We build assembly lines for appliance makers, whose conveyor stations stand apart on the shop floor. We need a belt conveyor docking AGV, a driverless carrier that takes a tray from one station and hands it to the next, to sell as part of those lines.

1. It carries one flat-bottomed tray, 300 mm wide, up to 450 mm long and 100 kg with its load. Trays pass sideways to and from station belts 930 mm above the floor, and leave the carrier within 5 s.
2. Handover works with the carrier 10 mm off the station's centreline. It must not tip if a station stops halfway.
3. It follows our 30 mm magnetic floor tape and RFID floor tags in both directions, at 35 m/min or more when loaded. Floors are dry and indoors, with 2 degree ramps and hollows up to 8 mm deep.
4. It turns on the spot within a 1,050 mm circle, is at most 560 mm wide and weighs no more than 200 kg empty.
5. It runs on 24 V for an 8 hour shift on one charge. The battery can be reached by hand from one long side.
6. It meets ISO 3691-4, and at full speed stops before it touches a person in its path.
7. Stations signal through an optical link, 740 mm above the floor on their centreline.
8. After a fault, one person can push it out of the way.
9. Tyres and belts can be changed without lifting off the body.
10. We expect to take 100 a year. The maker is a sheet-metal and machining shop. There is no budget for moulds or press dies, and its lathe turns nothing longer than about 300 mm.

The designer's answer:

**What the tray and floor demand**

I allow 200 kg for the carrier, all that the brief lets it weigh, so 300 kg moves when loaded. Starting up a 2 degree ramp takes 103 N for the slope, 59 N for rolling at 2%, and 90 N for 0.3 m/s²: 252 N in all. Dragging the tray's belts over their supports takes 981 N x 0.25 = 245 N. The hardest case is sideways: a narrow vehicle pulls on a tray 930 mm up.

**Three choices that set the layout**

| Choice | Taken | Rejected, and why |
|---|---|---|
| Steering | Two driven wheels at mid-length, four casters | One steered wheel and a fixed axle at x = -255: the far bumper sweeps 2 x (432 + 255) = 1,374 mm, over the 1,050 allowed |
| Wheel suspension | Straight vertical slide | A 150 mm swing arm pivoted at axle height: 207 N of braking changes the wheel load by 207 x 75/150 = 104 N, up or down with direction |
| Conveyor | Two narrow toothed belts on common shafts | One wide flat belt: it needs tracking, and covers the space through which sensors look up at the tray |

All stations share one height, so a closed cabinet carries the conveyor and there is no lift.

**Grip without lifting the casters**

The casters set the ride height, and springs press the drive wheels down. Each drive unit has two springs of 4.2 N/mm, compressed 25 mm: 210 N, plus about 135 N of its own weight, gives 345 N per tyre. At a friction of 0.6 both tyres grip with 414 N. With both in 8 mm hollows this falls to 333 N, still above 252.

Each unit slides 10 mm up and 13 mm down on two 25 mm rods in line with the tyre. One 112 mm ball bushing guides it. A short self-aligning bushing on the second rod only stops it turning, so the rods needn't be perfectly parallel. The way down is longer because at the foot of a ramp an 8 mm hollow lies 8 + 255 x 0.035/2 = 12.5 mm down. With only 10 mm the tyres would hang there, and could neither drive nor brake.

Starting on the ramp takes 252/2 x 0.075 = 9.5 N m per wheel, and the gearmotors give 15 rated. Each 0.6 N m motor brake holds 18 N m through 30:1, more than the 15.5 at which a tyre slips. The axle has its own two 6204 bearings, so the gearbox carries no wheel load.

The twin caster wheels have crowned treads to reduce scrub. I estimate 36 N m to start a loaded spin, against 414 x 0.2 = 83 N m of grip; this is still to be tested.

**Staying upright at the station**

After a straight run the casters trail, and their outer wheels stand 203 mm from the centreline. Turned casters can stand further in, so the carrier must always dock from a straight run. Twin wheels bring the treads that far out without widening the shell. The casters keep 1,962 - 690 = 1,272 N of the empty weight.

- Loaded, with the tray centred, the carrier bears (1,272 + 981) x 0.203/0.93 = 492 N at belt height. The driver holds the belt motor to 12 N m, so the belts pull at most 12/0.0382 = 314 N. The 17 N m that the drive belt bears would pull 445 N.
- With half the tray still on a dead station, at an assumed friction of 0.5, the tipping moment is 491 x (0.5 x 0.93 + 0.007) = 232 N m. Against it stand 1,272 x 0.203 = 258 N m.

The second case sets the ballast. Without it the drawn pieces come to about 190 kg, which resists only (1,864 - 690) x 0.203 = 238 N m. Six 12 mm steel plates, bolted to the chassis plate under the electrical panels, add 6.6 kg; cables and coating bring the carrier close to 200. The first unit is weighed, and the number of plates set to bring it as near to 200 kg as it may come.

Above a friction of about 0.55 the statics fail even so. The belts therefore run only while the station reports over the optical link that its own are running.

**Moving the tray**

The belts are 30 mm wide at 254 mm centres, on 48-tooth pulleys, and slide in polyethylene channels that also take side load. The loaded shaft needs 245 x 0.0382 = 9.4 N m, and its gearmotor, rated at 15, is held to 12. At 240 degrees a second the belts run at 160 mm/s.

The side guides stand 310 mm apart and open to 332 mm at the ends, which leaves 16 mm a side for a misplaced tray.

The shafts are 367 mm long, too long for the lathe. They are sawn from bar, and short turned journals are pressed into their ends. Self-aligning bearings take up the remaining tilt.

**Pieces for a shop without dies**

At 100 a year, flat patterns, folds and welds need no special tooling.

| Pieces | Material | Process and what it asks |
|---|---|---|
| Chassis plate, caster bridges, posts, top frame | S235; 15, 8, 4 and 6 mm | Laser, brake, tap, weld; inside bend radii at least the sheet's thickness |
| Skin and deck | DC01; 2 and 3 mm | Laser, roll the skin, weld |
| Wheel carriers | S235, 12 mm | Laser, then mill seat and grooves from one zero |
| Ballast plates | S235, 12 mm | Laser, from the same sheet as the wheel carriers |
| Bushing blocks, guides, bearing housings | 6061-T6 | Mill from flat bar in two or three set-ups |
| Axles and bearing hubs; wheel hubs | C45; S235 | Turn; all short enough for the lathe |
| Guide rods | Hardened shaft steel | Turn ends, tap the soft core |
| Cabinet frame | S235 tube, 25 mm square | Saw, weld |
| Conveyor sides; belt supports | S235, 4 mm; stainless 304, 3 mm | Laser, fold |
| Wear strips | HDPE | Rout; slotted holes let them grow |
| Drive and idler shafts; journals | 42CrMo4 and C45; C45 | Saw, mill keyseats, ream; turn and grind |
| Pulleys | 6061-T6 toothed bar | Saw, turn, broach |

Gearmotors, casters, tyres, bearings, belts, slides, battery, switchgear and sensors are bought.

**Stopping, and lasting the shift**

Tyre grip sets the braking. Down a ramp it gives (414 - 103)/300 = 1.04 m/s². From 0.67 m/s, with 0.2 s to react, the carrier stops in 134 + 216 = 350 mm, or about 430 with both tyres in hollows. The ultrasonic stop fields reach 535 mm beyond the bumper. With both tyres 12.5 mm down, grip is 288 N: enough for the 252 N of a ramp start. It then brakes at (288 - 103)/300 = 0.617 m/s², and stops in 134 + 364 = 498 mm.

Docking needs those fields muted, so speed is then held to 0.07 m/s. The stop takes 5 + 14 + 2 = 21 mm, within the bumper's 25.

The battery holds 24 x 30 = 720 Wh. The estimated mean draw of 85 W uses 680 in 8 hours.

**Cables**

Power and control gear sit on two raised panels under the cabinet. Wheel-motor leads pass through grommets in the chassis plate, with slack for wheel travel. A junction box at each end gathers most of the shell's leads. Cabinet leads drop through the lid's opening.

**Build and service order**

1. Weld and coat the chassis, shell, drawer and cabinet.
2. Fit casters and rods, then jack the bench-built drive units up the rods.
3. Bolt down the ballast, fit the electrics, lower the shell, and plug in its leads through two side openings.
4. Fit the drawer and lid, then the cabinet with its finished conveyor.

For a new tyre, the carrier is raised and the drive unit comes down its rods, with two screws out and its plugs pulled; the hand release that its brake still lacks must unhook as well. For new belts, one conveyor side comes off.

**Check against the brief**

| Need | Verdict |
|---|---|
| 100 kg tray, 930 mm | Height met: belt tops at 930. Drives sized for 100 kg; the drive shaft isn't yet shown to last. Tray and drive belt bend it by up to 31 + 49 = 80 N m, or 140 MPa in 18 mm bar, and its fatigue at the keyseat must be worked out |
| Tray off in 5 s | Met by calculation: 475 mm at 160 mm/s is 3.0 s, plus starting |
| 10 mm off centre | Guides accept 16 mm; stopping accuracy to be tested. Going out, a tray can arrive 10 + 5 = 15 mm off; whether the stations' guides take that must be asked of the buyer |
| No tipping if a station stops | Met by calculation, 258 against 232 N m, at an assumed friction of 0.5 that is still to be tested; depends on docking from a straight run, and above a friction of about 0.55 on the interlock. Loaded, with the tray centred, the carrier bears 492 N against a pull of 314 |
| Tape and tags, both ways | Tape sensor at each end and a tag reader; tracking to be tested |
| 35 m/min, ramps, 8 mm hollows | Speed met by calculation: 40 m/min. Ramps with hollows not shown: at the worst, where an 8 mm hollow lies at the foot of a ramp, the tyres use 12.5 of their 13 mm of travel and grip with 288 N against 252. Tyre wear and the tolerances of casters and welds must fit in the 0.5 mm left; they have to be added up, and the rods lengthened to suit |
| 1,050 mm circle, 560 mm wide | Sizes met: about 940 mm; 508 over handles and screw heads. The loaded spin is to be tested |
| 200 kg | To be tested: the drawn pieces come to about 197 kg with the ballast, before cables and coating, and the first unit must be weighed to set its ballast |
| 24 V, 8 hours | To be tested: 6% in hand, little for ageing and the ballast. Aged to 80%, the pack holds 576 Wh against 680, so a larger one must be chosen, or the mean draw proved to be under 72 W |
| Battery by hand | Met: 380 mm of travel brings it 55 mm clear of the shell |
| ISO 3691-4, stop before contact | To be tested: by calculation about 430 mm with both tyres in hollows, and about 500 where a hollow lies at the foot of a ramp, in a 535 mm field; conformity to be assessed. No sensor watches the sides as the carrier turns on the spot: side sensors or a safe turning speed must be settled before release |
| Optical link at 740 mm | Met on the side opposite the battery, the only one with a link; for a station on the other side the carrier must first turn round |
| Pushed by one person | Missed after some faults, and the push itself is to be tested. A key lifts the brakes, but they need power: with a flat battery, the charger. A failed safety controller leaves them on. The wheel motors need brakes with a sprung hand release, and one handle outside the shell must hold both off, to leave a hand for pushing. The model has neither, and this holds up its release. Still to be worked out are the handle's place and pull, and a cable run that the wheels' 23 mm of travel can't tighten |
| Tyres and belts | Met; the body stays on |
| 100 a year, no dies, 300 mm lathe | Met: longest turned piece 159 mm |

design.py (build123d, millimetres) builds the pieces and their assembly, and ends with product, the parts list, where each made piece names the folder of its shop programs. Its other words: bodies: what moves as one, the first standing still; joins: how the copies of a body hold; joints: a tree, each at 0 in the pose drawn; stops: copies that meet at the end of a range; couples: gears, screws, belts and cables; rolls: how it runs on the floor; springs: their two ends; cables: drawn only; order: each copy with the way it comes from, and how far; show: about six seconds of the product at work; along: threaded on before the wire is fixed; carries: the load of its use; yearly: how many are made in a year; spec: the ratings, loads, sizes and flows of such a product; drives: what moves each axis; tools: tool points with their payload. Part 1 of 4:

FILE: design.py
"""Twin-belt docking AGV: differential drive base, riser cabinet and cross conveyor.

x is travel (the gauge end is -x), the battery hatch faces -y, the floor is z = 0.
"""
from functools import cache
from math import asin, atan, cos, degrees, hypot, pi, radians, sin, tan

from build123d import *


# ---- Envelope and shell
LENGTH, WIDTH, HEIGHT, DOCK_Z = 865, 500, 950, 930
NOSE_X, BOW_R, CORNER_R = 385, 900, 50
BOW_FLAT = 3  # the rolls leave a short flat between bow and corner
SKIRT_Z, DECK_Z = 25, 430
SKIN_T, DECK_T, CORNER_GAP = 2, 3, 0.5
SEAM_X, SEAM_GAP = 60, 0.2  # the skin's weld on the far side
NOTCH_W, NOTCH_Z, STOP_X = 66, 400, 357
RECESS_W, RECESS_Z0, RECESS_Z1, RECESS_X = 390, 66, 122, 360
SHELF_W, SHELF_X = 402, 348
WALL_W, WALL_H = RECESS_W - 4, RECESS_Z1 - RECESS_Z0 - 2  # the wall comes out through the recess with its sensors
LUG_Y, LUG_W, WALL_SCREW_Z = 125, 20, 113
PLUG_GRIP = 7  # of an M12 plug on its sensor
SENSOR_Y, PORT_Y, SENSOR_Z = 173, 92, 96
WINDOW_W, WINDOW_H, WINDOW_SCREW_Y, WINDOW_SCREW_Z = 84, 44, 52, 79
BUTTON_Y, BUTTON_Z, POWER_BUTTON_Z = 178, 384, 297
GAUGE_Z, GAUGE_CUT = 345, (56.5, 28.5)
SCREEN_Z, SCREEN_CUT = 295, (120, 93)
SWITCH_Y, SWITCH_Z, RELEASE_Y, ANTENNA_AT = 135, 285, -110, (338, 140)
LIGHT_W, LIGHT_H, LIGHT_Z = 12, 100, 282
LENS_RIM, LENS_BASE, LENS_RISE, LENS_PLAY = 3, 3, 3, 0.2
STRIP_Z, STRIP_H, STRIP_T = 181, 18, 1.5
BUMPER_Z, BUMPER_H, BUMPER_W, CARRIER_T = 47, 28, 486, 10
BUMPER_SCREW_Y, BUMPER_CABLE_Y, BUMPER_CABLE_HOLE = (-170, -60, 60, 170), 135, 12  # the edge's M8 plug passes this hole
HATCH_W, HATCH_H, HATCH_Z, HATCH_GAP, HATCH_T = 170, 210, 306, 1.5, 3
HANDLE_Z, HANDLE_PITCH, HANDLE_CUT = 328, (100, 58), (93, 53)
LID_L, LID_W, LID_R, LID_GAP = 556, 400, 12, 1
LID_SCREWS = [(x, y) for x in (-266, 0, 266) for y in (-188, 188)]
DECK_SCREWS = [(x, y) for x in (-140, 0, 140) for y in (-235, 235)]
SERVICE_OPENING = 356  # the floor of the cabinet is open over the electrics
SIDE_SCREW_PITCH, SIDE_SCREW_Z, STAY_SCREW_Z = 50, 296, 100
SHIM_L, SHIM_W, SHIM_END = 80, 20, 15
BAY_X, BAY_Z, BAY_OPENING, BAY_COVER, BAY_PITCH = 238, 310, (124, 168), (136, 208), (100, 190)  # a service cover on the far side of each end bay
BOX_X, BOX_Y, BOX_PITCH, BOX_SIZE, BOX_EAR, BOX_PORTS, PORT_STEP, PORT_H = 260, 100, 236, (22, 216, 24), 3, 13, 16, 8  # junction boxes

# ---- Standard holes
CLEAR = {3: 3.4, 4: 4.5, 5: 5.5, 6: 6.6, 8: 9}  # ISO 273 medium
PITCH = {3: 0.5, 4: 0.7, 5: 0.8, 6: 1, 8: 1.25}  # ISO 261 coarse
SINK = 2.24  # ISO 10642 head over thread diameter
PANEL_HOLE, SENSOR_HOLE, BUSH_HOLE = 22.3, 18.5, 26  # IEC 60947-5-1 buttons, M18 x 1 sensors, cable bushes
CLINCH_HOLE, STUD_HOLE = 5.4, 8  # M4 self-clinching nut; room round an M5 weld stud
FLANGE_BOLTS = 104  # hole circle of a 90 mm gearmotor flange

# ---- Chassis
PLATE_L, PLATE_W, PLATE_T, PLATE_Z = 620, 490, 15, 175
PLATE_TOP = PLATE_Z + PLATE_T
FRAME_T, FRAME_WINDOW = 6, (400, 360)
FRAME_Z = DECK_Z - DECK_T - FRAME_T
BRACKET_T = 4
POST_XS, POST_W, POST_LEG, POST_Y = {-1: 202, 1: 130}, 80, 30, PLATE_W / 2  # on the far side the posts leave the service openings free
SHELL_GAP = WIDTH / 2 - SKIN_T - POST_Y  # shims of 2, 3 or 4 fill it at the screws
STAY_W, STAY_Z = 30, 85
CASTER_X, CASTER_Y, CASTER_H, CASTER_D, CASTER_TRAIL, CASTER_PITCH = 255, 180, 105, 75, 18, (48, 84)
CASTER_W, CASTER_TWIN = 25, 46  # twin wheels, so that the outer ones stand nearly under the conveyor's ends
CASTER_CROWN = 18  # crowned treads scrub little as they swivel, so that the tyres can spin the loaded vehicle
BRIDGE_W, BRIDGE_L, BRIDGE_T, BRIDGE_R = 110, 464, 8, 10
STRUT_Y, STRUT_T, STRUT_W, STRUT_REACH = 116, 8, 35, 62
HANGER_W, HANGER_T, HANGER_Z, HANGER_TOP, HANGER_REACH = 100, 3, 48, 155, 48
HANGER_SCREW_Z, HANGER_PITCH, FLOOR_SENSOR_X, FLOOR_SENSOR_PITCH = 142, 30, 33, 60
HANGER_WINDOW = (40, 34)  # for the plug of the middle obstacle sensor
MOTOR_BUSHES = [(131, 72), (-131, -72)]
BALLAST_W, BALLAST_L, BALLAST_T, BALLAST_Y, BALLAST_PITCH, BALLAST_LAYERS = 54, 220, 12, -60, 180, 3  # between the panels' pillars, clear of the grommets

# ---- Drive units
WHEEL_D, WHEEL_W, WHEEL_Y, RIM_D = 150, 50, 200, 100
AXLE_Z = WHEEL_D / 2
MOTOR_FACE_Y, SLED_T, SLED_H, TAIL_H, SLED_BORE = 138, 12, 96, 44, 58
ROD_X, ROD_D, ROD_SPIGOT, ROD_THREAD, WHEEL_TRAVEL, WHEEL_DROP = 115, 25, 18, 22, 10, 13  # a hollow at the foot of a ramp lies 12.5 down
BUSHING_D, BUSHING_L, BUSHING_FLANGE, BUSHING_BOLTS, BUSHING_BORE = 40, 112, (62, 8), 51, (9, 5.1)  # LMF25LUU
FOLLOWER_L = 59  # the long bushing alone guides the unit; on the other rod a short, self-aligning one only keeps it from turning
BUSHING_SEAT = BUSHING_D + 1  # the follower finds its place on its rod before it is screwed tight
BUFFER_T, CAP_T, SLEEVE_WALL = 5, 6, 6
BUSHING_Z = PLATE_Z - BUFFER_T - WHEEL_TRAVEL - BUSHING_L
ROD_Z = BUSHING_Z - WHEEL_DROP - BUFFER_T
BLOCK_W, BLOCK_T, BLOCK_PITCH, BLOCK_THREAD = 66, 16, 44, 23
GROOVE_W, GROOVE_DEPTH, GROOVE_R = BLOCK_T + 0.1, 2, 7  # grooves in the carrier hold both blocks square, within 0.1 degree
GROOVE_X = ROD_X - BLOCK_W / 2 - GROOVE_R - 1
BLOCK_Z, BLOCK_REACH = BUSHING_Z + BUSHING_FLANGE[1], WHEEL_Y - MOTOR_FACE_Y - SLED_T + GROOVE_DEPTH
BLOCK_DROP = AXLE_Z - BLOCK_Z - BLOCK_T / 2
SPRING_D, SPRING_WIRE, SPRING_COILS, SPRING_FREE = 51, 4, 6, 128
SPRING_L = PLATE_Z - BLOCK_Z - BLOCK_T
HUB_Y, HUB_L, HUB_PILOT, HUB_FLANGE_D, HUB_FLANGE_T, HUB_BOLTS, HUB_LIP, HUB_LIP_D = 142, 56, 8, 88, 8, 74, 3, 41
WHEEL_BEARING = (20, 47, 14)  # 6204
SPACER_L, INNER_SPACER_D = 20, 26
HUB_GROOVE = (49.5, 1.85)  # DIN 472 47
HUB_GROOVE_Z = HUB_LIP + 2 * WHEEL_BEARING[2] + SPACER_L + 0.1
AXLE_GROOVE = (19, 1.3)  # DIN 471 20
AXLE_Y, DRIVE_END_D, DRIVE_END_L, COLLAR_D, WHEEL_SEAT_L, AXLE_THREAD = 80, 18, 60, 26, 24.5, 20
BEARING_YS = (HUB_Y + HUB_LIP, HUB_Y + HUB_LIP + WHEEL_BEARING[2] + SPACER_L)
COLLAR_Z = BEARING_YS[1] + WHEEL_BEARING[2] - AXLE_Y
WHEEL_SEAT_Z = WHEEL_Y - AXLE_Y
AXLE_L = WHEEL_SEAT_Z + WHEEL_SEAT_L
AXLE_GROOVE_Z = BEARING_YS[0] - AXLE_Y - 0.2 - AXLE_GROOVE[1]
AXLE_KEY, AXLE_KEY_DEPTH, HUB_KEYWAY = 6, 3.5, 2.8  # DIN 6885
AXLE_KEYS = [(30, 40, DRIVE_END_D), (WHEEL_SEAT_Z + 12.5, 18, WHEEL_BEARING[0])]  # middle, length, shaft
DISH_D, RIM_LIP_D, RIM_LIP_T, TYRE_GRIP = 66, 108, 4, 0.18
SLIP, TIGHT = 0.04, 0.01  # a sliding seat is so much under size, a bearing journal (k6) so much over

# ---- Battery drawer
TRAY_W, TRAY_H, TRAY_T, TRAY_Z, TRAY_END = 144, 110, 2, 202, 167
BATTERY, BATTERY_Y, BATTERY_POSTS, BATTERY_DATA = (138, 260, 165), -55, [(45, 100), (-45, 100)], (-45, 60)
STRAP_W, STRAP_FOOT, STRAP_PLAY, STRAP_STUD_Y = 40, 28, 1.5, 147
PAD_PITCH, PAD_T = 214, 7  # the pads are 10 thick until the strap squeezes them
SLIDE_L, SLIDE_H, SLIDE_T, SLIDE_WEB, SLIDE_Y, SLIDE_Z, SLIDE_PITCH, DRAWER_TRAVEL = 400, 45, 12.7, 5, -44, 228, 170, 380
ANGLE_H, ANGLE_FOOT, ANGLE_T, ANGLE_SCREW = 64, 36, 3, 22
ANGLE_X = TRAY_W / 2 + SLIDE_T + ANGLE_T
BUMP_X, BUMP_D, BUMP_T = 56, 20, 8
PLUG_Z, PLUG_PITCH, PLUG_CUT, PLUG_FLANGE, PLUG_NOSE = 270, 54, (37, 17), 8, (30, 10, 22)
SOCKET_BODY, SOCKET_PITCH, SOCKET_FLANGE, SOCKET_FLOAT, FUNNEL, BOBBIN = (41, 21), 66, 4, 3, 3, (12, 10)
LATCH_LIFT, LATCH_BITE, LATCH_REACH, LATCH_DEPTH, LATCH_T, LATCH_LOW, LATCH_EAR = 9, 7, 82, 20, 8, -4, 2
KEEPER_X, KEEPER_W, KEEPER_T, KEEPER_NOSE, KEEPER_TOP, KEEPER_SCREW_ZS = -105, 30, 6, 15, 405, (370, 393)
KEEPER_Y = LATCH_DEPTH - WIDTH / 2 - 0.3
BACKSTOP_W, BACKSTOP_H, BACKSTOP_FOOT, BACKSTOP_T, BACKSTOP_R = 150, 225, 50, 6, 8
TIE_HOLE, TIE_Z, TIE_PITCH = 8, 366, (110, 24)

# ---- Electrical panels
PANEL_X, PANEL_W, PANEL_L, PANEL_T, PILLAR_H = 131, 108, 360, 2, 70
PANEL_TOP = PLATE_TOP + PILLAR_H + PANEL_T
PANEL_SCREWS = [(x, y) for x in (-35, 35) for y in (-150, 0, 150)]
RAIL_H, RAIL_END, POWER_RAIL_L, CONTROL_RAIL_L, CONTROL_RAIL_Y = 7.5, 10, 340, 170, -93
FUSE_Y, CONTACTOR_YS, PRECHARGE_Y, TERMINAL_Y, BRANCH_Y, DRIVER_YS = 157, (124, 58), 91, 8, -42, (-83, -117, -151)
SIGNAL_Y, CONVERTER_Y, SAFETY_Y, RADIO_Y = -30, -68, -119, -165
BOARD_L, BOARD_W, BOARD_T, BOARD_R, BOARD_Y, BOARD_RISE = 180, 110, 1.6, 3, 87, 8
BOARD_HOLES = [(x, y) for x in (-85, 0, 85) for y in (-45, 45)]
PLUG_ROW, PLUG_STEP, PLUG_H = 46, 3.81, 9
BOARD_PLUGS = {"supply": (-72, -1, 2), "safety": (-50.5, -1, 7), "screen": (-22, -1, 6), "rear": (26, -1, 9), "cabinet": (63, -1, 8),  # x, row, poles
               "front": (-52, 1, 11), "tape": (22, 1, 4), "drives": (46, 1, 3), "radio": (66, 1, 5)}

# ---- Cabinet
CABINET_L, CABINET_TOP, TUBE_W = 410, 845, 25
TUBE_WALL, TUBE_R, TOP_T = 2, 3, 5
UPRIGHT_L = CABINET_TOP - TOP_T - DECK_Z - 2 * TUBE_W
CABINET_MID = DECK_Z + TUBE_W + UPRIGHT_L / 2
COVER_T, COVER_GAP, COVER_SCREW_IN, COVER_SCREW_PITCH, COVER_STUD_PITCH = 2, 1.5, 18, 260, 300
LEDGE_W, LEDGE_L, DOCK_HANDLE_Z = 28, 330, 620
END_OPENING, SIDE_OPENING = WIDTH - 2 * TUBE_W, CABINET_L - 2 * TUBE_W
LINK_Z, LINK_PITCH, LINK_WINDOW = 740, 48, (30, 16)
TAB_Y, TAB_W, TAB_H, TAB_L, TAB_SCREW = 175, 35, 20, 32, 20
SIDE_SCREW_YS, ACCESS_D = (-195, -65, 65, 195), 12
PHOTOCELLS = [(-70, -100), (-70, 60)]
BELT_SLOT_Y, BELT_SLOT = 187, (36, 58)

# ---- Conveyor
SIDE_X, SIDE_H = 180, 100
SIDE_T = 4
SIDE_DEPTH = CABINET_L / 2 - SIDE_X
FLANGE_SCREW_X = 194
GUIDE_X, GUIDE_END_X, GUIDE_BACK_X, GUIDE_LIP_X, GUIDE_H, GUIDE_TAPER = 155, 166, 202, 178, 22, 38
GUIDE_SCREW_YS = (-224, -112, 0, 112, 224)
BELT_PITCH, TOOTH_H, TOOTH_TIP, TOOTH_ANGLE, BELT_BACK, CORD = 5, 1.2, 2.5, 25, 1.5, 0.61  # AT5, ISO 17396
GAP_ROOT = 2.7  # AT5 pulley gap
COVERED_BACK = 3  # the carrying belts' cover leaves room for their flanges under the load
PULLEY_TEETH, PINION_TEETH = 48, 24
PULLEY_D, PINION_D = (n * BELT_PITCH / pi - 2 * CORD for n in (PULLEY_TEETH, PINION_TEETH))
SHAFT_Y, SHAFT_Z, SHAFT_D = 210, DOCK_Z - COVERED_BACK - PULLEY_D / 2, 18
BELT_X, BELT_W, DRIVE_BELT_X, DRIVE_BELT_W = 127, 30, 71, 25
FLANGE_T, BELT_PLAY = 1.5, 1
FLANGE_FLARE = (2, 0.6)  # the rim leads the belt in
PULLEY_HUB, PULLEY_SPIGOT, PULLEY_GRIP, PULLEY_FLANGE_D = (54, 14.5), 60, 0.095, 79.5
PINION_HUB, PINION_SPIGOT, PINION_GRIP, PINION_FLANGE_D = (30, 10), 32, 0.07, 41
PULLEY_X = BELT_X - BELT_W / 2 - BELT_PLAY - FLANGE_T - PULLEY_HUB[1]
PINION_X = DRIVE_BELT_X - DRIVE_BELT_W / 2 - BELT_PLAY - FLANGE_T - PINION_HUB[1]
SHAFT_KEY, SHAFT_KEY_DEPTH, PULLEY_KEYWAY, SHAFT_KEY_L, PULLEY_KEY_X, PINION_KEY_X = 6, 3.5, 2.8, 25, 120, 65  # DIN 6885
HOUSING_W, HOUSING_T, HOUSING_PITCH, HOUSING_BORE = 60, 16, 40, (9.5, 8)
SHAFT_BEARING, HOUSING_LIP, HOUSING_LIP_D, END_PLAY = (15, 35, 14), 2, 30, 0.5  # 2202, self-aligning
SHOULDER_X = SIDE_X + SIDE_T + HOUSING_T - HOUSING_LIP - END_PLAY - SHAFT_BEARING[2]
SHANK_D, SHANK_L, SHANK_GRIP, SHAFT_HOLE = 12, 24, 0.03, 36
SLACKEN, TAKE_UP, DRAW_HOLE, DRAW_THREAD = 4, 2, 5, 8  # the drive shaft's housings slide so far in and out
SUPPORT_L, SUPPORT_FLAT, SUPPORT_X, SUPPORT_T, RAMP_L, RAMP_ANGLE, RAMP_W = 344, 280, 108, 3, 32, 16, 54
WEAR_L, WEAR_FLOOR, WEAR_LIP, WEAR_CHANNEL, WEAR_BACK_X = 276, 3, 3, BELT_W + 1, 158  # the belt runs in a channel between its pulleys
WEAR_X, WEAR_RAMP, LIP_END, LIP_FLARE = BELT_X - WEAR_CHANNEL / 2 - WEAR_LIP, (2.6, 1.5), 5, (10, 2)
WEAR_SCREW_X, WEAR_SCREW_YS, WEAR_SLOT = 151, (-110, 0, 110), 2
SUPPORT_TOP = DOCK_Z - COVERED_BACK - TOOTH_H - WEAR_FLOOR
SUPPORT_STUD_YS, SUPPORT_STUD_Z, SUPPORT_HOLE = (-110, 0, 110), 906, 7
DRIVE_CENTRES, DRIVE_LEAN, MOTOR_X = 165, 25, 40
MOTOR_Y = SHAFT_Y - DRIVE_CENTRES * sin(radians(DRIVE_LEAN))
MOTOR_Z = SHAFT_Z - DRIVE_CENTRES * cos(radians(DRIVE_LEAN))
MOUNT_W, MOUNT_T, MOUNT_R, MOUNT_FOOT, MOUNT_DROP, MOUNT_PILOT = 140, 8, 12, 85, 70, 41
MOUNT_SLACKEN, MOUNT_TAKE_UP, JACK_X, JACK_L, GEARHEAD_W = 8, 3, -30, 55, 90  # the motor slides so far up and down
MOUNT_SCREWS = [(x, y) for x in (-65, -28) for y in (-55, 55)]

# ---- Worked out
BOW_X = NOSE_X - BOW_R
BOW_ANGLE = degrees(asin((WIDTH / 2 - CORNER_R) / hypot(BOW_R - CORNER_R, BOW_FLAT)) - atan(BOW_FLAT / (BOW_R - CORNER_R)))
CORNER_X = BOW_X + (BOW_R - CORNER_R) * cos(radians(BOW_ANGLE)) - BOW_FLAT * sin(radians(BOW_ANGLE))
CARRIER_ANGLE = degrees(asin(BUMPER_W / 2 / (BOW_R + CARRIER_T / 2)))
UP, DOWN = (Align.CENTER, Align.CENTER, Align.MIN), (Align.CENTER, Align.CENTER, Align.MAX)
CUT = Mode.SUBTRACT
HALF_TURN = Rot(0, 0, 180)
ENDS = (Location(), HALF_TURN)


def facing(origin, normal, x_dir=None):
    """A place whose z axis is the given normal."""
    return Plane(origin, x_dir or ((0, 1, 0) if abs(normal[0]) > 0.5 else (1, 0, 0)), normal).location


def round_wall(centre, radius, angle, z):
    """A place on an upright round wall, z outward and y up."""
    c, s = cos(radians(angle)), sin(radians(angle))
    return facing((centre[0] + radius * c, centre[1] + radius * s, z), (c, s, 0), (-s, c, 0))


def rear(y, z):
    return round_wall((BOW_X, 0), BOW_R, degrees(asin(y / BOW_R)), z)


def front(y, z):
    return HALF_TURN * rear(-y, z)


def both_ends(places):
    return [end * place for end in ENDS for place in places]


def sunk(places, depth):
    return [place * Pos(0, 0, -depth) for place in places]


def behind(places, depth):
    """The same places on the back of a wall, turned to face the other way."""
    return [place * Rot(180, 0, 0) for place in sunk(places, depth)]


def grid(x, y):
    return [(i * x / 2, j * y / 2) for i in (-1, 1) for j in (-1, 1)]


def pair(pitch):
    return [(-pitch / 2, 0), (pitch / 2, 0)]


def bolt_circle(d, start):
    return [(d / 2 * cos(radians(start + 90 * k)), d / 2 * sin(radians(start + 90 * k))) for k in range(4)]


# ---- Places on the shell
LIGHTS = both_ends([round_wall((CORNER_X, s * (WIDTH / 2 - CORNER_R)), CORNER_R, s * (90 + BOW_ANGLE) / 2, LIGHT_Z) for s in (1, -1)])
BUTTONS = [front(-BUTTON_Y, BUTTON_Z), front(BUTTON_Y, BUTTON_Z), front(0, POWER_BUTTON_Z), rear(-BUTTON_Y, BUTTON_Z), rear(BUTTON_Y, BUTTON_Z)]
GAUGE, SCREEN = front(0, GAUGE_Z), rear(0, SCREEN_Z)
MAIN_SWITCH, CHARGE_SOCKET, RELEASE_SWITCH = rear(SWITCH_Y, SWITCH_Z), rear(-SWITCH_Y, SWITCH_Z), rear(RELEASE_Y, BUTTON_Z)
BUMPER_HOLES = both_ends([rear(y, BUMPER_Z) for y in BUMPER_SCREW_Y])
BUMPER_LEADS = both_ends([rear(BUMPER_CABLE_Y, BUMPER_Z)])
SIDE_SCREWS = [facing((x, s * WIDTH / 2, z), (0, s, 0)) for s in (-1, 1)
               for x, z in ((-POST_XS[s] - SIDE_SCREW_PITCH / 2, SIDE_SCREW_Z), (-POST_XS[s] + SIDE_SCREW_PITCH / 2, SIDE_SCREW_Z), (0, STAY_SCREW_Z))]
BAYS = [facing((x, WIDTH / 2, BAY_Z), (0, 1, 0)) for x in (BAY_X, -BAY_X)]
BAY_HOLES = [bay * Pos(x, y) for bay in BAYS for x, y in grid(*BAY_PITCH)]
WALL_HOLES = [(s * LUG_Y, WALL_SCREW_Z - SENSOR_Z) for s in (-1, 1)]
TAB_SCREWS = grid(CABINET_L + 2 * TAB_SCREW, 2 * TAB_Y)

# ---- Holes that pieces share
BLOCK_HOLES = [(x + s * BLOCK_PITCH / 2, BLOCK_DROP) for x in (-ROD_X, ROD_X) for s in (-1, 1)]
RODS = [(s * x, s * WHEEL_Y) for s in (1, -1) for x in (-ROD_X, ROD_X)]
ANGLE_FEET = [(s * (ANGLE_X - ANGLE_SCREW), SLIDE_Y + k * SLIDE_PITCH) for s in (1, -1) for k in (-1, 0, 1)]
PANEL_FEET = [(s * PANEL_X + x, y) for s in (-1, 1) for x, y in PANEL_SCREWS]
BOX_FEET = [(x, BOX_Y + s * BOX_PITCH / 2) for x in (BOX_X, -BOX_X) for s in (-1, 1)]
BALLAST_FEET = [(s * PANEL_X, s * (BALLAST_Y + k * BALLAST_PITCH / 2)) for s in (1, -1) for k in (-1, 1)]
CASTER_HOLES = [(x, s * CASTER_Y + y) for s in (1, -1) for x, y in grid(*CASTER_PITCH)]
CONTROL_NUTS = [(0, CONTROL_RAIL_Y + s * (CONTROL_RAIL_L / 2 - RAIL_END)) for s in (-1, 1)]
POWER_NUTS = [(0, s * (POWER_RAIL_L / 2 - RAIL_END)) for s in (-1, 1)]
BOARD_POSTS = [(-y, BOARD_Y + x) for x, y in BOARD_HOLES]
MOUNT_TAPS = [(MOTOR_X + x, MOTOR_Y + y) for x, y in MOUNT_SCREWS]


# ======== Sketches and features that pieces share

def plan(inset=0.0):
    """The shell seen from above: straight sides, bowed ends, round corners."""
    bow, corner, y = BOW_R - inset, CORNER_R - inset, WIDTH / 2 - CORNER_R
    with BuildSketch() as sketch:
        with BuildLine():
            arcs = [arc for s, turn in ((1, 0), (-1, 180)) for arc in (
                CenterArc((s * CORNER_X, -s * y), corner, turn - 90, 90 - BOW_ANGLE),
                CenterArc((s * BOW_X, 0), bow, turn - BOW_ANGLE, 2 * BOW_ANGLE),
                CenterArc((s * CORNER_X, s * y), corner, turn + BOW_ANGLE, 90 - BOW_ANGLE))]
            for a, b in zip(arcs, arcs[1:] + arcs[:1]):
                Line(a @ 1, b @ 0)
        make_face()
    return sketch.sketch


def strip(plane, points, t, r):
    """Section of bent sheet: the points run along one face, the metal lies to their left, r is the inside radius."""
    points = [Vector(p) for p in points]
    ways = [(b - a).normalized() for a, b in zip(points, points[1:])]
    lefts = [Vector(-w.Y, w.X) for w in ways]
    across = [lefts[0], *((a + b) / (1 + a.dot(b)) for a, b in zip(lefts, lefts[1:])), lefts[-1]]
    others = [p + n * t for p, n in zip(points, across)]
    with BuildSketch(plane) as sketch:
        Polygon(*points, *others[::-1], align=None)
        for k in range(1, len(points) - 1):
            outer, inner = (points[k], others[k]) if ways[k - 1].cross(ways[k]).Z > 0 else (others[k], points[k])
            fillet(sketch.vertices().sort_by_distance(inner)[0], r)
            fillet(sketch.vertices().sort_by_distance(outer)[0], r + t)
    return sketch.sketch


def half_section(*points):
    """Half the section of a round piece, as (diameter, z), to revolve about z."""
    with BuildSketch(Plane.XZ) as sketch:
        Polygon(*[(d / 2, z) for d, z in points], align=None)
    return sketch.sketch


@cache
def pan(length, height, depth, t):
    """A sheet with all four edges folded toward +z, its corners closed to a narrow gap."""
    a, b, bend = length / 2, height / 2, 2 * t
    with BuildPart() as part:
        extrude(strip(Plane.XZ, [(-a, depth), (-a, 0), (a, 0), (a, depth)], t, t), b - bend, both=True)
        extrude(strip(Plane.YZ, [(-b, depth), (-b, 0), (b, 0), (b, depth)], t, t), a - bend, both=True)
        with Locations((0, 0, bend)):
            with GridLocations(length - t, 0, 2, 1):
                Box(t, height, depth - bend, align=UP)
            with GridLocations(0, height - t, 1, 2):
                Box(length - 2 * (t + CORNER_GAP), t, depth - bend, align=UP)
    return part.part


@cache
def tapped(d, depth):
    """What a blind thread takes out below z = 0: the thread, three pitches of core hole and the drill's point."""
    core, floor = round(d - PITCH[d] + 0.01, 1), -depth - 3 * PITCH[d]
    with BuildPart() as part:
        revolve(half_section((0, 0), (d, 0), (d, -depth), (core, -depth), (core, floor), (0, floor - 0.3 * core)))
    return part.part


def on_plane(points, z):
    return Locations(*[(x, y, z) for x, y in points])


# ======== Chassis

def make_chassis_plate():
    with BuildPart() as part:
        with BuildSketch():
            RectangleRounded(PLATE_L, PLATE_W, 20)
            with Locations(*MOTOR_BUSHES):
                Circle(BUSH_HOLE / 2, mode=CUT)
        extrude(amount=PLATE_T)
        with Locations(*RODS):
            Hole(ROD_SPIGOT / 2)
        with Locations(*BALLAST_FEET):
            Hole(8 / 2)
        with Locations(*ANGLE_FEET, *PANEL_FEET, *BOX_FEET):
            Hole(5 / 2)
    return part.part


def make_ballast_plate():  # their number is set when the first unit is weighed
    with BuildPart() as part:
        with BuildSketch():
            RectangleRounded(BALLAST_W, BALLAST_L, 5)
            with GridLocations(0, BALLAST_PITCH, 1, 2):
                Circle(CLEAR[8] / 2, mode=CUT)
        extrude(amount=BALLAST_T)
    return part.part


def make_caster_bridge():
    a, h = BRIDGE_W / 2, PLATE_Z - CASTER_H
    with BuildPart() as part:
        extrude(strip(Plane.XZ, [(-a, h), (-a, 0), (a, 0), (a, h)], BRIDGE_T, BRIDGE_R), BRIDGE_L / 2, both=True)
        with Locations(*CASTER_HOLES):
            Hole(8 / 2)
        with Locations(Plane.YZ), Locations(*[(s * HANGER_PITCH / 2, HANGER_SCREW_Z - CASTER_H) for s in (-1, 1)]):
            Hole(5 / 2)
    return part.part


def make_chassis_post():
    a = POST_W / 2
    with BuildPart() as part:
        extrude(strip(Plane.XY, [(-a, POST_LEG), (-a, 0), (a, 0), (a, POST_LEG)], BRACKET_T, BRACKET_T), FRAME_Z - PLATE_TOP, dir=(0, 0, 1))
        with Locations(Plane.XZ), Locations(*[(s * SIDE_SCREW_PITCH / 2, SIDE_SCREW_Z - PLATE_TOP) for s in (-1, 1)]):
            Hole(4 / 2)
    return part.part


def make_top_frame():
    with BuildPart() as part:
        with BuildSketch():
            RectangleRounded(PLATE_L, PLATE_W, 20)
            RectangleRounded(*FRAME_WINDOW, 20, mode=CUT)
        extrude(amount=FRAME_T)
        with Locations(*LID_SCREWS, *DECK_SCREWS):
            Hole(4 / 2)
        with Locations(*TAB_SCREWS):
            Hole(5 / 2)
    return part.part


def make_skirt_stay():
    with BuildPart() as part:
        with BuildSketch() as sketch:
            Rectangle(STAY_W, PLATE_Z - STAY_Z, align=(Align.CENTER, Align.MIN))
            fillet(sketch.vertices().group_by(Axis.Y)[0], 8)
        extrude(amount=BRACKET_T)
        with Locations((0, STAY_SCREW_Z - STAY_Z)):
            Hole(4 / 2)
    return part.part


def make_skin_shim():
    with BuildPart() as part:
        with BuildSketch():
            RectangleRounded(SHIM_L, SHIM_W, 3)
            with Locations((SHIM_END, 0)):
                SlotCenterToCenter(SHIM_L, CLEAR[5], mode=CUT)
        extrude(amount=SHELL_GAP)
    return part.part


def make_bumper_strut():
    """It stands just behind the skirt, and leads a knock on the bumper into the chassis."""
    low, high, heel = BUMPER_Z - BUMPER_H / 2, BUMPER_Z + BUMPER_H / 2, CASTER_H + BRIDGE_T + BRIDGE_R
    with BuildPart() as part:
        with BuildSketch() as sketch:
            Polygon((0, PLATE_TOP), (0, high), (STRUT_W / 2, low), (STRUT_REACH, low), (STRUT_REACH, high), (STRUT_W, high), (STRUT_W, heel), (STRUT_T, PLATE_TOP), align=None)
            fillet(sketch.vertices().filter_by_position(Axis.Y, low - 1, heel + 1), 4)
        extrude(amount=STRUT_T)
    return part.part


def make_drawer_stop():
    with BuildPart() as part:
        extrude(strip(Plane.YZ, [(0, BACKSTOP_H), (0, 0), (BACKSTOP_FOOT, 0)], BACKSTOP_T, BACKSTOP_R), BACKSTOP_W / 2, both=True)
        fillet(part.edges().filter_by(Axis.Y).group_by(Axis.Z)[-1], 10)
        with BuildSketch(Plane.XZ):
            with Locations((0, PLUG_Z - PLATE_TOP)):
                RectangleRounded(*[side + 2 * SOCKET_FLOAT for side in SOCKET_BODY], 3)
                with GridLocations(SOCKET_PITCH, 0, 2, 1):
                    Circle(4 / 2)
                with GridLocations(2 * BUMP_X, 0, 2, 1):
                    Circle(CLEAR[5] / 2)
            with Locations((0, TIE_Z - PLATE_TOP)), GridLocations(*TIE_PITCH, 2, 4):  # for the ties of the loom
                Circle(TIE_HOLE / 2)
        extrude(amount=-BACKSTOP_T, mode=CUT)
    return part.part


def make_keeper_post():
    with BuildPart() as part:
        Box(KEEPER_W, FRAME_Z - PLATE_TOP, KEEPER_T, align=(Align.CENTER, Align.MIN, Align.MIN))
        with Locations(*[(0, z - PLATE_TOP) for z in KEEPER_SCREW_ZS]):
            Hole(5 / 2)
    return part.part


def make_latch_keeper():
    a, edge = KEEPER_W / 2, HANDLE_Z + LATCH_LOW + LATCH_BITE
    with BuildPart() as part:
        with BuildSketch() as sketch:
            Polygon((-a, edge - KEEPER_W), (a + KEEPER_NOSE, edge - KEEPER_W), (a + KEEPER_NOSE, edge), (a, edge), (a, KEEPER_TOP), (-a, KEEPER_TOP), align=None)
            fillet(sketch.vertices(), 2)
            with Locations(*[(0, z) for z in KEEPER_SCREW_ZS]):  # slots to set the bite
                SlotCenterToCenter(4, CLEAR[5], rotation=90, mode=CUT)
        extrude(amount=KEEPER_T)
    return part.part


def make_sensor_hanger():
    with BuildPart() as part:
        extrude(strip(Plane.XZ, [(0, HANGER_TOP - HANGER_Z), (0, 0), (HANGER_REACH, 0)], HANGER_T, BRACKET_T), HANGER_W / 2, both=True)
        with Locations(Plane.YZ), Locations(*[(s * HANGER_PITCH / 2, HANGER_SCREW_Z - HANGER_Z) for s in (-1, 1)]):
            Hole(CLEAR[5] / 2)
        with BuildSketch(Plane.YZ), Locations((0, SENSOR_Z - HANGER_Z)):
            RectangleRounded(*HANGER_WINDOW, 8)
        extrude(amount=HANGER_T, mode=CUT)
        with Locations(*[(FLOOR_SENSOR_X, s * FLOOR_SENSOR_PITCH / 2) for s in (-1, 1)]):
            Hole(CLEAR[4] / 2)
    return part.part


# ======== Drive units

def make_wheel_carrier():
    a, neck, tail = SLED_H / 2, ROD_X - BLOCK_W / 2, ROD_X + BLOCK_W / 2
    upper, lower = BLOCK_DROP - TAIL_H / 2, BLOCK_DROP + TAIL_H / 2
    half = [(a, -a), (neck, upper), (tail, upper), (tail, lower), (neck, lower), (a, a)]
    with BuildPart() as part:
        with BuildSketch() as sketch:
            Polygon(*half, *[(-x, y) for x, y in half[::-1]], align=None)
            fillet(sketch.vertices(), 10)
        extrude(amount=SLED_T)
        Hole(SLED_BORE / 2)
        chamfer(part.edges().filter_by(GeomType.CIRCLE).filter_by(lambda e: abs(e.radius - SLED_BORE / 2) < 0.01).sort_by(Axis.Z)[-1], 0.5)
        with BuildSketch(Plane.XY.offset(SLED_T)):
            with Locations((GROOVE_X, BLOCK_DROP)):
                RectangleRounded(2 * BLOCK_W, GROOVE_W, GROOVE_R, align=(Align.MIN, Align.CENTER))
            mirror(about=Plane.YZ)
        extrude(amount=-GROOVE_DEPTH, mode=CUT)
        with Locations(*bolt_circle(FLANGE_BOLTS, 45), *BLOCK_HOLES):
            Hole(CLEAR[8] / 2)
        with Locations(*bolt_circle(HUB_BOLTS, 0)):
            Hole(6 / 2)
    return part.part


def make_bushing_block():
    with BuildPart() as part:
        with BuildSketch() as sketch:
            with Locations((0, -BLOCK_REACH)):
                Rectangle(BLOCK_W, BLOCK_REACH + BLOCK_W / 2, align=(Align.CENTER, Align.MIN))
            fillet(sketch.vertices().group_by(Axis.Y)[-1], 12)
            Circle(BUSHING_SEAT / 2, mode=CUT)
        extrude(amount=BLOCK_T)
        chamfer(part.edges().filter_by(GeomType.CIRCLE).filter_by(lambda e: abs(e.radius - BUSHING_SEAT / 2) < 0.01), 0.5)
        with Locations(*bolt_circle(BUSHING_BOLTS, 45)):
            Hole(5 / 2)
        with Locations(*[facing((s * BLOCK_PITCH / 2, -BLOCK_REACH, BLOCK_T / 2), (0, -1, 0)) for s in (-1, 1)]):
            add(tapped(8, BLOCK_THREAD), mode=CUT)
    return part.part


def make_guide_rod():
    shoulder, spigot = PLATE_Z - ROD_Z, ROD_SPIGOT - SLIP
    top = shoulder + PLATE_T - 1
    with BuildPart() as part:
        revolve(half_section((0, 0), (ROD_D - 2, 0), (ROD_D, 1), (ROD_D, shoulder), (spigot, shoulder), (spigot, top - 1), (spigot - 2, top), (0, top)))
        with Locations(Pos(0, 0, top), Rot(180, 0, 0)):
            add(tapped(8, ROD_THREAD), mode=CUT)
    return part.part


def make_rod_cap():
    with BuildPart() as part:
        Cylinder(BUSHING_D / 2, CAP_T, align=UP)
        with Locations((0, 0, CAP_T)):
            CounterSinkHole(CLEAR[8] / 2, SINK * 8 / 2, counter_sink_angle=90)
    return part.part


@cache
def ring(bore, outside, height):
    with BuildPart() as part:
        with BuildSketch():
            Circle(outside / 2)
            Circle(bore / 2, mode=CUT)
        extrude(amount=height)
    return part.part


def make_suspension_spring():  # the room that the coil takes
    return ring(SPRING_D - 2 * SPRING_WIRE, SPRING_D, SPRING_L)


def make_buffer_ring():
    return ring(ROD_D - 0.6, BUSHING_D, BUFFER_T)


def make_stop_sleeve():  # it brings the upper buffer down to the short bushing
    return ring(BUSHING_D - 2 * SLEEVE_WALL, BUSHING_D, BUSHING_L - FOLLOWER_L)


def make_bearing_hub():
    bore, pilot, flange = WHEEL_BEARING[1], SLED_BORE - SLIP, HUB_PILOT + HUB_FLANGE_T
    with BuildPart() as part:
        revolve(half_section((HUB_LIP_D, 0), (pilot - 1, 0), (pilot, 0.5), (pilot, HUB_PILOT), (HUB_FLANGE_D - 1, HUB_PILOT), (HUB_FLANGE_D, HUB_PILOT + 0.5),
                             (HUB_FLANGE_D, flange - 0.5), (HUB_FLANGE_D - 1, flange), (SLED_BORE, flange), (SLED_BORE, HUB_L - 0.5), (SLED_BORE - 1, HUB_L),
                             (bore + 1, HUB_L), (bore, HUB_L - 0.5), (bore, HUB_LIP), (HUB_LIP_D, HUB_LIP)))
        with Locations((0, 0, HUB_GROOVE_Z)):
            Cylinder(HUB_GROOVE[0] / 2, HUB_GROOVE[1], align=UP, mode=CUT)
        with Locations(*bolt_circle(HUB_BOLTS, 0)):
            Hole(CLEAR[6] / 2)
    return part.part


def make_bearing_spacer():
    d = WHEEL_BEARING[1] - 0.2
    with BuildPart() as part:
        revolve(half_section((HUB_LIP_D, 0), (d, 0), (d, SPACER_L - 0.5), (d - 1, SPACER_L), (HUB_LIP_D, SPACER_L)))
    return part.part


def make_inner_spacer():
    with BuildPart() as part:
        revolve(half_section((WHEEL_BEARING[0] + 0.2, 0), (INNER_SPACER_D, 0), (INNER_SPACER_D, SPACER_L - 0.5), (INNER_SPACER_D - 1, SPACER_L), (WHEEL_BEARING[0] + 0.2, SPACER_L)))
    return part.part


def make_axle():
    end, journal, seat = DRIVE_END_D - SLIP, WHEEL_BEARING[0] + TIGHT, WHEEL_BEARING[0] - SLIP
    with BuildPart() as part:
        revolve(half_section((0, 0), (end - 2, 0), (end, 1), (end, DRIVE_END_L), (journal - 1, DRIVE_END_L), (journal, DRIVE_END_L + 0.5), (journal, COLLAR_Z),
                             (COLLAR_D, COLLAR_Z), (COLLAR_D, WHEEL_SEAT_Z), (seat, WHEEL_SEAT_Z), (seat, AXLE_L - 0.5), (seat - 1, AXLE_L), (0, AXLE_L)))
        with Locations((0, 0, AXLE_GROOVE_Z)):
            add(ring(AXLE_GROOVE[0], COLLAR_D, AXLE_GROOVE[1]), mode=CUT)
        for z, length, d in AXLE_KEYS:
            with BuildSketch(Plane.YZ.offset(d / 2 - AXLE_KEY_DEPTH)), Locations((0, z)):
                SlotOverall(length, AXLE_KEY, rotation=90)
            extrude(amount=AXLE_KEY, mode=CUT)
        with Locations((0, 0, AXLE_L)):
            add(tapped(8, AXLE_THREAD), mode=CUT)
    return part.part


def make_wheel_hub():
    bore, half, rim, back = WHEEL_BEARING[0], WHEEL_W / 2, RIM_D + TYRE_GRIP, -WHEEL_W / 2 - RIM_LIP_T
    with BuildPart() as part:
        revolve(half_section((bore, 0.6), (bore + 1.2, 0), (DISH_D, 0), (DISH_D, back + 0.5), (DISH_D + 1, back), (RIM_LIP_D - 1, back), (RIM_LIP_D, back + 0.5), (RIM_LIP_D, -half),
                             (rim, -half), (rim, half - 1), (rim - 2, half), (bore + 1.2, half), (bore, half - 0.6)))
        Box(bore / 2 + HUB_KEYWAY, AXLE_KEY, half, align=(Align.MIN, Align.CENTER, Align.MIN), mode=CUT)  # DIN 6885 keyway
    return part.part


def make_wheel_cap():
    return ring(CLEAR[8], RIM_LIP_D, RIM_LIP_T)


# ======== Shell

def make_skin():
    with BuildPart() as part:
        with BuildSketch(Plane.XY.offset(SKIRT_Z)):
            add(plan())
            add(plan(SKIN_T), mode=CUT)
            with Locations((SEAM_X, WIDTH / 2)):
                Rectangle(SEAM_GAP, 4 * SKIN_T, mode=CUT)
        extrude(amount=DECK_Z - DECK_T - SKIRT_Z)
        # sensor recesses, their ends square to the bow
        far = 2 * BOW_R
        with BuildSketch(Plane.XY.offset(RECESS_Z0)) as wedge:
            Polygon((BOW_X, 0), (BOW_X + far, -far * tan(asin(RECESS_W / 2 / BOW_R))), (BOW_X + far, far * tan(asin(RECESS_W / 2 / BOW_R))), align=None)
            split(bisect_by=Plane.YZ.offset(SHELF_X))
            mirror(about=Plane.YZ)
        extrude(amount=RECESS_Z1 - RECESS_Z0, mode=CUT)
        # openings, each square to the skin at its middle
        openings = [([facing((0, -WIDTH / 2, HATCH_Z), (0, -1, 0))], HATCH_W + 2 * HATCH_GAP, HATCH_H + 2 * HATCH_GAP, 1),
                    (both_ends([rear(0, DECK_Z)]), NOTCH_W, 2 * (DECK_Z - NOTCH_Z), SKIN_T), ([GAUGE], *GAUGE_CUT, 1), ([SCREEN], *SCREEN_CUT, 1), (BAYS, *BAY_OPENING, 10)]
        for places, w, h, r in openings:
            with BuildSketch(*map(Plane, places)):
                RectangleRounded(w, h, r)
            extrude(amount=8, both=True, mode=CUT)
        with BuildSketch(*map(Plane, LIGHTS)):
            SlotOverall(LIGHT_H, LIGHT_W, rotation=90)
        extrude(amount=8, both=True, mode=CUT)
        for places, d in (([*BUTTONS, MAIN_SWITCH, CHARGE_SOCKET, RELEASE_SWITCH], PANEL_HOLE), (BUMPER_HOLES, CLEAR[6]), (BUMPER_LEADS, BUMPER_CABLE_HOLE),
                          (SIDE_SCREWS, CLEAR[5]), (BAY_HOLES, CLINCH_HOLE)):
            with BuildSketch(*[Plane(place * Rot(0, 0, 45)) for place in sunk(places, 8)]):
                Circle(d / 2)
            extrude(amount=16, mode=CUT)
    return part.part


def make_deck():  # it lies on the skin's edge, and the weld is ground flush
    with BuildPart() as part:
        with BuildSketch():
            add(plan())
            RectangleRounded(LID_L + 2 * LID_GAP, LID_W + 2 * LID_GAP, LID_R + LID_GAP, mode=CUT)
            with GridLocations(2 * NOSE_X, 0, 2, 1):
                SlotCenterToCenter(2 * (NOSE_X - STOP_X), NOTCH_W, mode=CUT)
            with Locations(ANTENNA_AT):
                Circle(PANEL_HOLE / 2, mode=CUT)
        extrude(amount=DECK_T)
        with on_plane(DECK_SCREWS, DECK_T):
            CounterSinkHole(CLEAR[4] / 2, SINK * 4 / 2, counter_sink_angle=90)
    return part.part


def make_stop_pocket():
    a = NOTCH_W / 2 + SKIN_T
    mouth = BOW_X + ((BOW_R - SKIN_T) ** 2 - a ** 2) ** 0.5 - STOP_X - 0.05
    with BuildPart() as part:
        with BuildSketch():
            with Locations((mouth, 0)):
                SlotCenterToCenter(2 * mouth, 2 * a)
                SlotCenterToCenter(2 * mouth, NOTCH_W, mode=CUT)
            split(bisect_by=Plane.YZ.offset(mouth), keep=Keep.BOTTOM)
        extrude(amount=DECK_Z - DECK_T - NOTCH_Z)
    return part.part


def make_stop_pocket_floor():
    reach = NOSE_X - STOP_X
    with BuildPart() as part:
        with BuildSketch():
            with Locations((reach, 0)):
                SlotCenterToCenter(2 * reach, NOTCH_W + 4 * SKIN_T)
            with Locations((BOW_X - STOP_X, 0)):
                Circle(BOW_R - SKIN_T - 0.05, mode=Mode.INTERSECT)
            Circle(PANEL_HOLE / 2, mode=CUT)
        extrude(amount=SKIN_T)
    return part.part


def make_recess_shelf():
    with BuildPart() as part:
        with BuildSketch():
            with Locations((BOW_X - SHELF_X, 0)):
                Circle(BOW_R - SKIN_T - 0.05)
            Rectangle(NOSE_X - SHELF_X, SHELF_W, align=(Align.MIN, Align.CENTER), mode=Mode.INTERSECT)
        extrude(amount=SKIN_T)
    return part.part


def make_sensor_wall():
    mid = (RECESS_Z0 + RECESS_Z1) / 2 - SENSOR_Z
    with BuildPart() as part:
        with BuildSketch():
            with Locations((0, mid)):
                RectangleRounded(WALL_W, WALL_H, 1)
                RectangleRounded(WINDOW_W, WINDOW_H, 1, mode=CUT)
            with GridLocations(2 * SENSOR_Y, 0, 2, 1):
                Circle(SENSOR_HOLE / 2, mode=CUT)
            with GridLocations(2 * PORT_Y, 0, 2, 1):
                Circle(SENSOR_HOLE / 2, mode=CUT)
        extrude(amount=-SKIN_T)
        with Locations(*[(s * WINDOW_SCREW_Y, WINDOW_SCREW_Z - SENSOR_Z) for s in (-1, 1)]):
            Hole(CLEAR[3] / 2)
        with Locations(*WALL_HOLES):
            Hole(CLEAR[4] / 2)
    return part.part


def make_sensor_wall_lug():  # welded between the two shelves
    with BuildPart() as part:
        with Locations((0, RECESS_Z0 - WALL_SCREW_Z)):
            Box(LUG_W, RECESS_Z1 - RECESS_Z0, BRACKET_T, align=(Align.CENTER, Align.MIN, Align.MAX))
        Hole(4 / 2)
    return part.part


def make_service_cover():
    with BuildPart() as part:
        with BuildSketch():
            RectangleRounded(*BAY_COVER, 8)
            with Locations(*grid(*BAY_PITCH)):
                Circle(CLEAR[4] / 2, mode=CUT)
        extrude(amount=SKIN_T)
    return part.part


def make_sensor_plate():
    with BuildPart() as part:
        with BuildSketch():
            with Locations((0, (RECESS_Z0 + RECESS_Z1) / 2 - SENSOR_Z)):
                RectangleRounded(2 * WINDOW_SCREW_Y + 14, WINDOW_H + 4, 3)
            Circle(SENSOR_HOLE / 2, mode=CUT)
        extrude(amount=-DECK_T)
        with Locations(*[(s * WINDOW_SCREW_Y, WINDOW_SCREW_Z - SENSOR_Z) for s in (-1, 1)]):
            Hole(3 / 2)
    return part.part


def make_bumper_carrier():
    with BuildPart() as part:
        with BuildSketch(Plane.XZ.rotated((0, 0, -CARRIER_ANGLE))), Locations((BOW_R + CARRIER_T / 2, 0)):
            Rectangle(CARRIER_T, BUMPER_H)
        revolve(revolution_arc=2 * CARRIER_ANGLE)
        for ys, d in ((BUMPER_SCREW_Y, 6), ([BUMPER_CABLE_Y], BUMPER_CABLE_HOLE)):
            with Locations(*[round_wall((0, 0), BOW_R, degrees(asin(y / BOW_R)), 0) for y in ys]):
                Cylinder(d / 2, 3 * CARRIER_T, mode=CUT)
    return part.part


def make_light_lens():
    with BuildPart() as part:
        with BuildSketch():
            RectangleRounded(LIGHT_W + 2 * LENS_RIM, LIGHT_H + 2 * LENS_RIM, 3)
        extrude(amount=-LENS_BASE)
        with BuildSketch():
            SlotOverall(LIGHT_H - 2 * LENS_PLAY, LIGHT_W - 2 * LENS_PLAY, rotation=90)
        extrude(amount=LENS_RISE)
    return part.part


def make_lid():
    with BuildPart() as part:
        with BuildSketch():
            RectangleRounded(LID_L, LID_W, LID_R)
            RectangleRounded(SERVICE_OPENING, SERVICE_OPENING, 10, mode=CUT)
            with Locations(*TAB_SCREWS):
                Circle(CLEAR[6] / 2, mode=CUT)
        extrude(amount=DECK_T)
        with on_plane(LID_SCREWS, DECK_T):
            CounterSinkHole(CLEAR[4] / 2, SINK * 4 / 2, counter_sink_angle=90)
    return part.part


# ======== Battery drawer

def make_hatch():
    with BuildPart() as part:
        with BuildSketch():
            RectangleRounded(HATCH_W, HATCH_H, 1)
            with Locations((0, HANDLE_Z - HATCH_Z)):
                RectangleRounded(*HANDLE_CUT, 4, mode=CUT)
                with Locations(*grid(*HANDLE_PITCH)):
                    Circle(CLEAR[4] / 2, mode=CUT)
        extrude(amount=-HATCH_T)
    return part.part

def make_battery_tray():
    t, a, mouth = TRAY_T, TRAY_W / 2, HATCH_T - WIDTH / 2
    with BuildPart() as part:
        extrude(strip(Plane.XZ.offset(-mouth), [(-a, TRAY_H), (-a, 0), (a, 0), (a, TRAY_H)], t, t), TRAY_END - 2 * t - mouth, dir=(0, 1, 0))
        extrude(strip(Plane.YZ, [(0, 0), (TRAY_END, 0), (TRAY_END, TRAY_H)], t, t), a - 2 * t, both=True)
        with Locations((0, TRAY_END - t / 2, 2 * t)):  # the two back corners are closed and welded
            Box(TRAY_W, t, TRAY_H - 2 * t, align=UP)
        with Locations(*[(s * (a - t / 2), TRAY_END - 2 * t, 2 * t) for s in (-1, 1)]):
            Box(t, 2 * (t - CORNER_GAP), TRAY_H - 2 * t, align=UP)
        with Locations(*[(0, BATTERY_Y + s * STRAP_STUD_Y) for s in (-1, 1)]):
            Hole(5 / 2)
        with Locations(Plane.YZ), Locations(*[(SLIDE_Y + s * SLIDE_PITCH, SLIDE_Z - TRAY_Z) for s in (-1, 1)]):
            Hole(CLEAR[5] / 2)
        with BuildSketch(Plane.XZ.offset(-TRAY_END)), Locations((0, PLUG_Z - TRAY_Z)):
            RectangleRounded(*PLUG_CUT, 2)
            with GridLocations(PLUG_PITCH, 0, 2, 1):
                Circle(CLEAR[4] / 2)
        extrude(amount=t, mode=CUT)
    return part.part


def make_battery_strap():
    a, h = BATTERY[1] / 2 + STRAP_PLAY, BATTERY[2] + PAD_T
    with BuildPart() as part:
        extrude(strip(Plane.YZ, [(-a - STRAP_FOOT, 0), (-a, 0), (-a, h), (a, h), (a, 0), (a + STRAP_FOOT, 0)], TRAY_T, TRAY_T), STRAP_W / 2, both=True)
        with Locations(*[(0, s * STRAP_STUD_Y) for s in (-1, 1)]):
            Hole(CLEAR[6] / 2)
    return part.part


def make_slide_bracket():
    with BuildPart() as part:
        extrude(strip(Plane.XZ, [(0, ANGLE_H), (0, 0), (ANGLE_FOOT, 0)], ANGLE_T, ANGLE_T), SLIDE_L / 2, both=True)
        with Locations((ANGLE_SCREW, 0)), GridLocations(0, SLIDE_PITCH, 1, 3):  # oversize, to set the hatch in its opening
            Hole(CLEAR[6] / 2)
        with Locations(Plane.YZ), Locations((0, SLIDE_Z - PLATE_TOP)), GridLocations(SLIDE_PITCH, 0, 3, 1):
            Hole(CLEAR[4] / 2)
    return part.part


# ======== Electrical panels

def electrical_panel(nuts, standoffs=()):
    with BuildPart() as part:
        with BuildSketch():
            RectangleRounded(PANEL_W, PANEL_L, 5)
        extrude(amount=-PANEL_T)
        for points, d in ((PANEL_SCREWS, CLEAR[5]), (nuts, CLINCH_HOLE), (standoffs, 4.2)):
            if points:
                with Locations(*points):
                    Hole(d / 2)
    return part.part


def make_control_panel():
    return electrical_panel(CONTROL_NUTS, BOARD_POSTS)


def make_power_panel():
    return electrical_panel(POWER_NUTS)


def make_controller_board():
    with BuildPart() as part:
        with BuildSketch():
            RectangleRounded(BOARD_L, BOARD_W, BOARD_R)
            with Locations(*BOARD_HOLES):
                Circle(3.2 / 2, mode=CUT)
        extrude(amount=BOARD_T)
    return part.part


# ======== Cabinet

@cache
def square_tube(length, mitred):
    """25 mm tube along x; the long side of a mitred one is +y."""
    with BuildPart() as part:
        with BuildSketch(Plane.YZ):
            RectangleRounded(TUBE_W, TUBE_W, TUBE_R)
            RectangleRounded(TUBE_W - 2 * TUBE_WALL, TUBE_W - 2 * TUBE_WALL, TUBE_R - TUBE_WALL, mode=CUT)
        extrude(amount=length / 2, both=True)
        for s in (-1, 1) if mitred else ():
            split(bisect_by=Plane((s * (length - TUBE_W) / 2, 0, 0), z_dir=(-s, 1, 0)))
    return part.part


def make_cabinet_side_rail():
    return square_tube(CABINET_L, True)


def make_cabinet_cross_rail():
    with BuildPart() as part:
        add(square_tube(WIDTH, True))
        with Locations(*[(x, FLANGE_SCREW_X - (CABINET_L - TUBE_W) / 2) for x in SIDE_SCREW_YS]):
            Cylinder(CLEAR[4] / 2, TUBE_W, align=UP, mode=CUT)
            Cylinder(ACCESS_D / 2, TUBE_W, align=DOWN, mode=CUT)
    return part.part


def make_cabinet_upright():
    return square_tube(UPRIGHT_L, False)


def make_cabinet_top():
    with BuildPart() as part:
        with BuildSketch():
            RectangleRounded(CABINET_L, WIDTH, 1)
            with Locations((DRIVE_BELT_X, BELT_SLOT_Y)):
                RectangleRounded(*BELT_SLOT, 4, mode=CUT)
            with Locations(*PHOTOCELLS):
                Circle(SENSOR_HOLE / 2, mode=CUT)
            with Locations((MOTOR_X + JACK_X, MOTOR_Y)):  # over the motor's jack screw
                Circle(CLEAR[8] / 2, mode=CUT)
            with Locations(*[(s * FLANGE_SCREW_X, y) for s in (-1, 1) for y in SIDE_SCREW_YS]):
                Circle(CLEAR[5] / 2, mode=CUT)
        extrude(amount=TOP_T)
        with Locations(*MOUNT_TAPS):
            Hole(5 / 2)
    return part.part


@cache
def cabinet_panel(opening):
    with BuildPart() as part:
        with BuildSketch():
            RectangleRounded(opening - 2 * COVER_GAP, UPRIGHT_L - 2 * COVER_GAP, 1)
        extrude(amount=COVER_T)
    return part.part


def make_end_panel():
    return cabinet_panel(END_OPENING)


def make_side_panel():
    return cabinet_panel(SIDE_OPENING)


def make_dock_panel():  # the door to the electrics; with its screws out it hangs on two pins
    with BuildPart() as part:
        add(cabinet_panel(SIDE_OPENING))
        with BuildSketch():
            with GridLocations(SIDE_OPENING - 2 * COVER_SCREW_IN, COVER_SCREW_PITCH, 2, 2):
                Circle(CLEAR[5] / 2)
            for z, window, holes in ((LINK_Z, LINK_WINDOW, pair(LINK_PITCH)), (DOCK_HANDLE_Z, HANDLE_CUT, grid(*HANDLE_PITCH))):
                with Locations((0, z - CABINET_MID)):
                    RectangleRounded(*window, 4)
                    with Locations(*holes):
                        Circle(CLEAR[4] / 2)
        extrude(amount=COVER_T, mode=CUT)
    return part.part


def make_panel_ledge():
    with BuildPart() as part:
        with BuildSketch() as sketch:
            Rectangle(LEDGE_W, LEDGE_L, align=(Align.MAX, Align.CENTER))
            fillet(sketch.vertices().group_by(Axis.X)[0], 6)
        extrude(amount=BRACKET_T)
        for pitch, d in ((COVER_SCREW_PITCH, 4), (COVER_STUD_PITCH, STUD_HOLE)):
            with Locations((-COVER_SCREW_IN, 0)), GridLocations(0, pitch, 1, 2):
                Hole(d / 2)
    return part.part


def make_foot_tab():
    with BuildPart() as part:
        extrude(strip(Plane.XZ, [(0, TAB_H), (0, 0), (TAB_L, 0)], BRACKET_T, BRACKET_T), TAB_W / 2, both=True)
        fillet(part.edges().filter_by(Axis.Z).group_by(Axis.X)[-1], 6)
        fillet(part.edges().filter_by(Axis.X).group_by(Axis.Z)[-1], 4)
        with Locations((TAB_SCREW, 0, BRACKET_T)):
            CounterSinkHole(CLEAR[5] / 2, SINK * 5 / 2, counter_sink_angle=90)
    return part.part


# ======== Conveyor

def conveyor_side(hand):
    """The drive shaft is at the end that hand points to."""
    rise = SHAFT_Z - CABINET_TOP - SIDE_H / 2
    with BuildPart() as part:
        add(pan(WIDTH, SIDE_H, SIDE_DEPTH, SIDE_T))
        with BuildSketch():
            with Locations((-hand * SHAFT_Y, rise)):
                Circle(SHAFT_HOLE / 2)
                with Locations(*grid(HOUSING_PITCH, HOUSING_PITCH)):
                    Circle(CLEAR[5] / 2)
            with Locations((hand * (SHAFT_Y + (TAKE_UP - SLACKEN) / 2), rise)):  # slots to fit and tension the belts
                SlotCenterToCenter(SLACKEN + TAKE_UP, SHAFT_HOLE)
                with Locations(*grid(HOUSING_PITCH, HOUSING_PITCH)):
                    SlotCenterToCenter(SLACKEN + TAKE_UP, CLEAR[5])
        extrude(amount=SIDE_T, mode=CUT)
        with Locations(facing((hand * WIDTH / 2, rise, FLANGE_SCREW_X - SIDE_X), (hand, 0, 0))):  # for the draw screw
            Cylinder(DRAW_HOLE / 2, 2 * SIDE_T, align=DOWN, mode=CUT)
        for side, ys in ((1, GUIDE_SCREW_YS), (-1, SIDE_SCREW_YS)):
            with Locations(*[facing((y, 0, FLANGE_SCREW_X - SIDE_X), (0, side, 0)) for y in ys]):
                Cylinder(4 / 2, SIDE_H, align=UP, mode=CUT)
    return part.part


def make_conveyor_side():
    return conveyor_side(1)


def make_opposite_conveyor_side():
    return conveyor_side(-1)
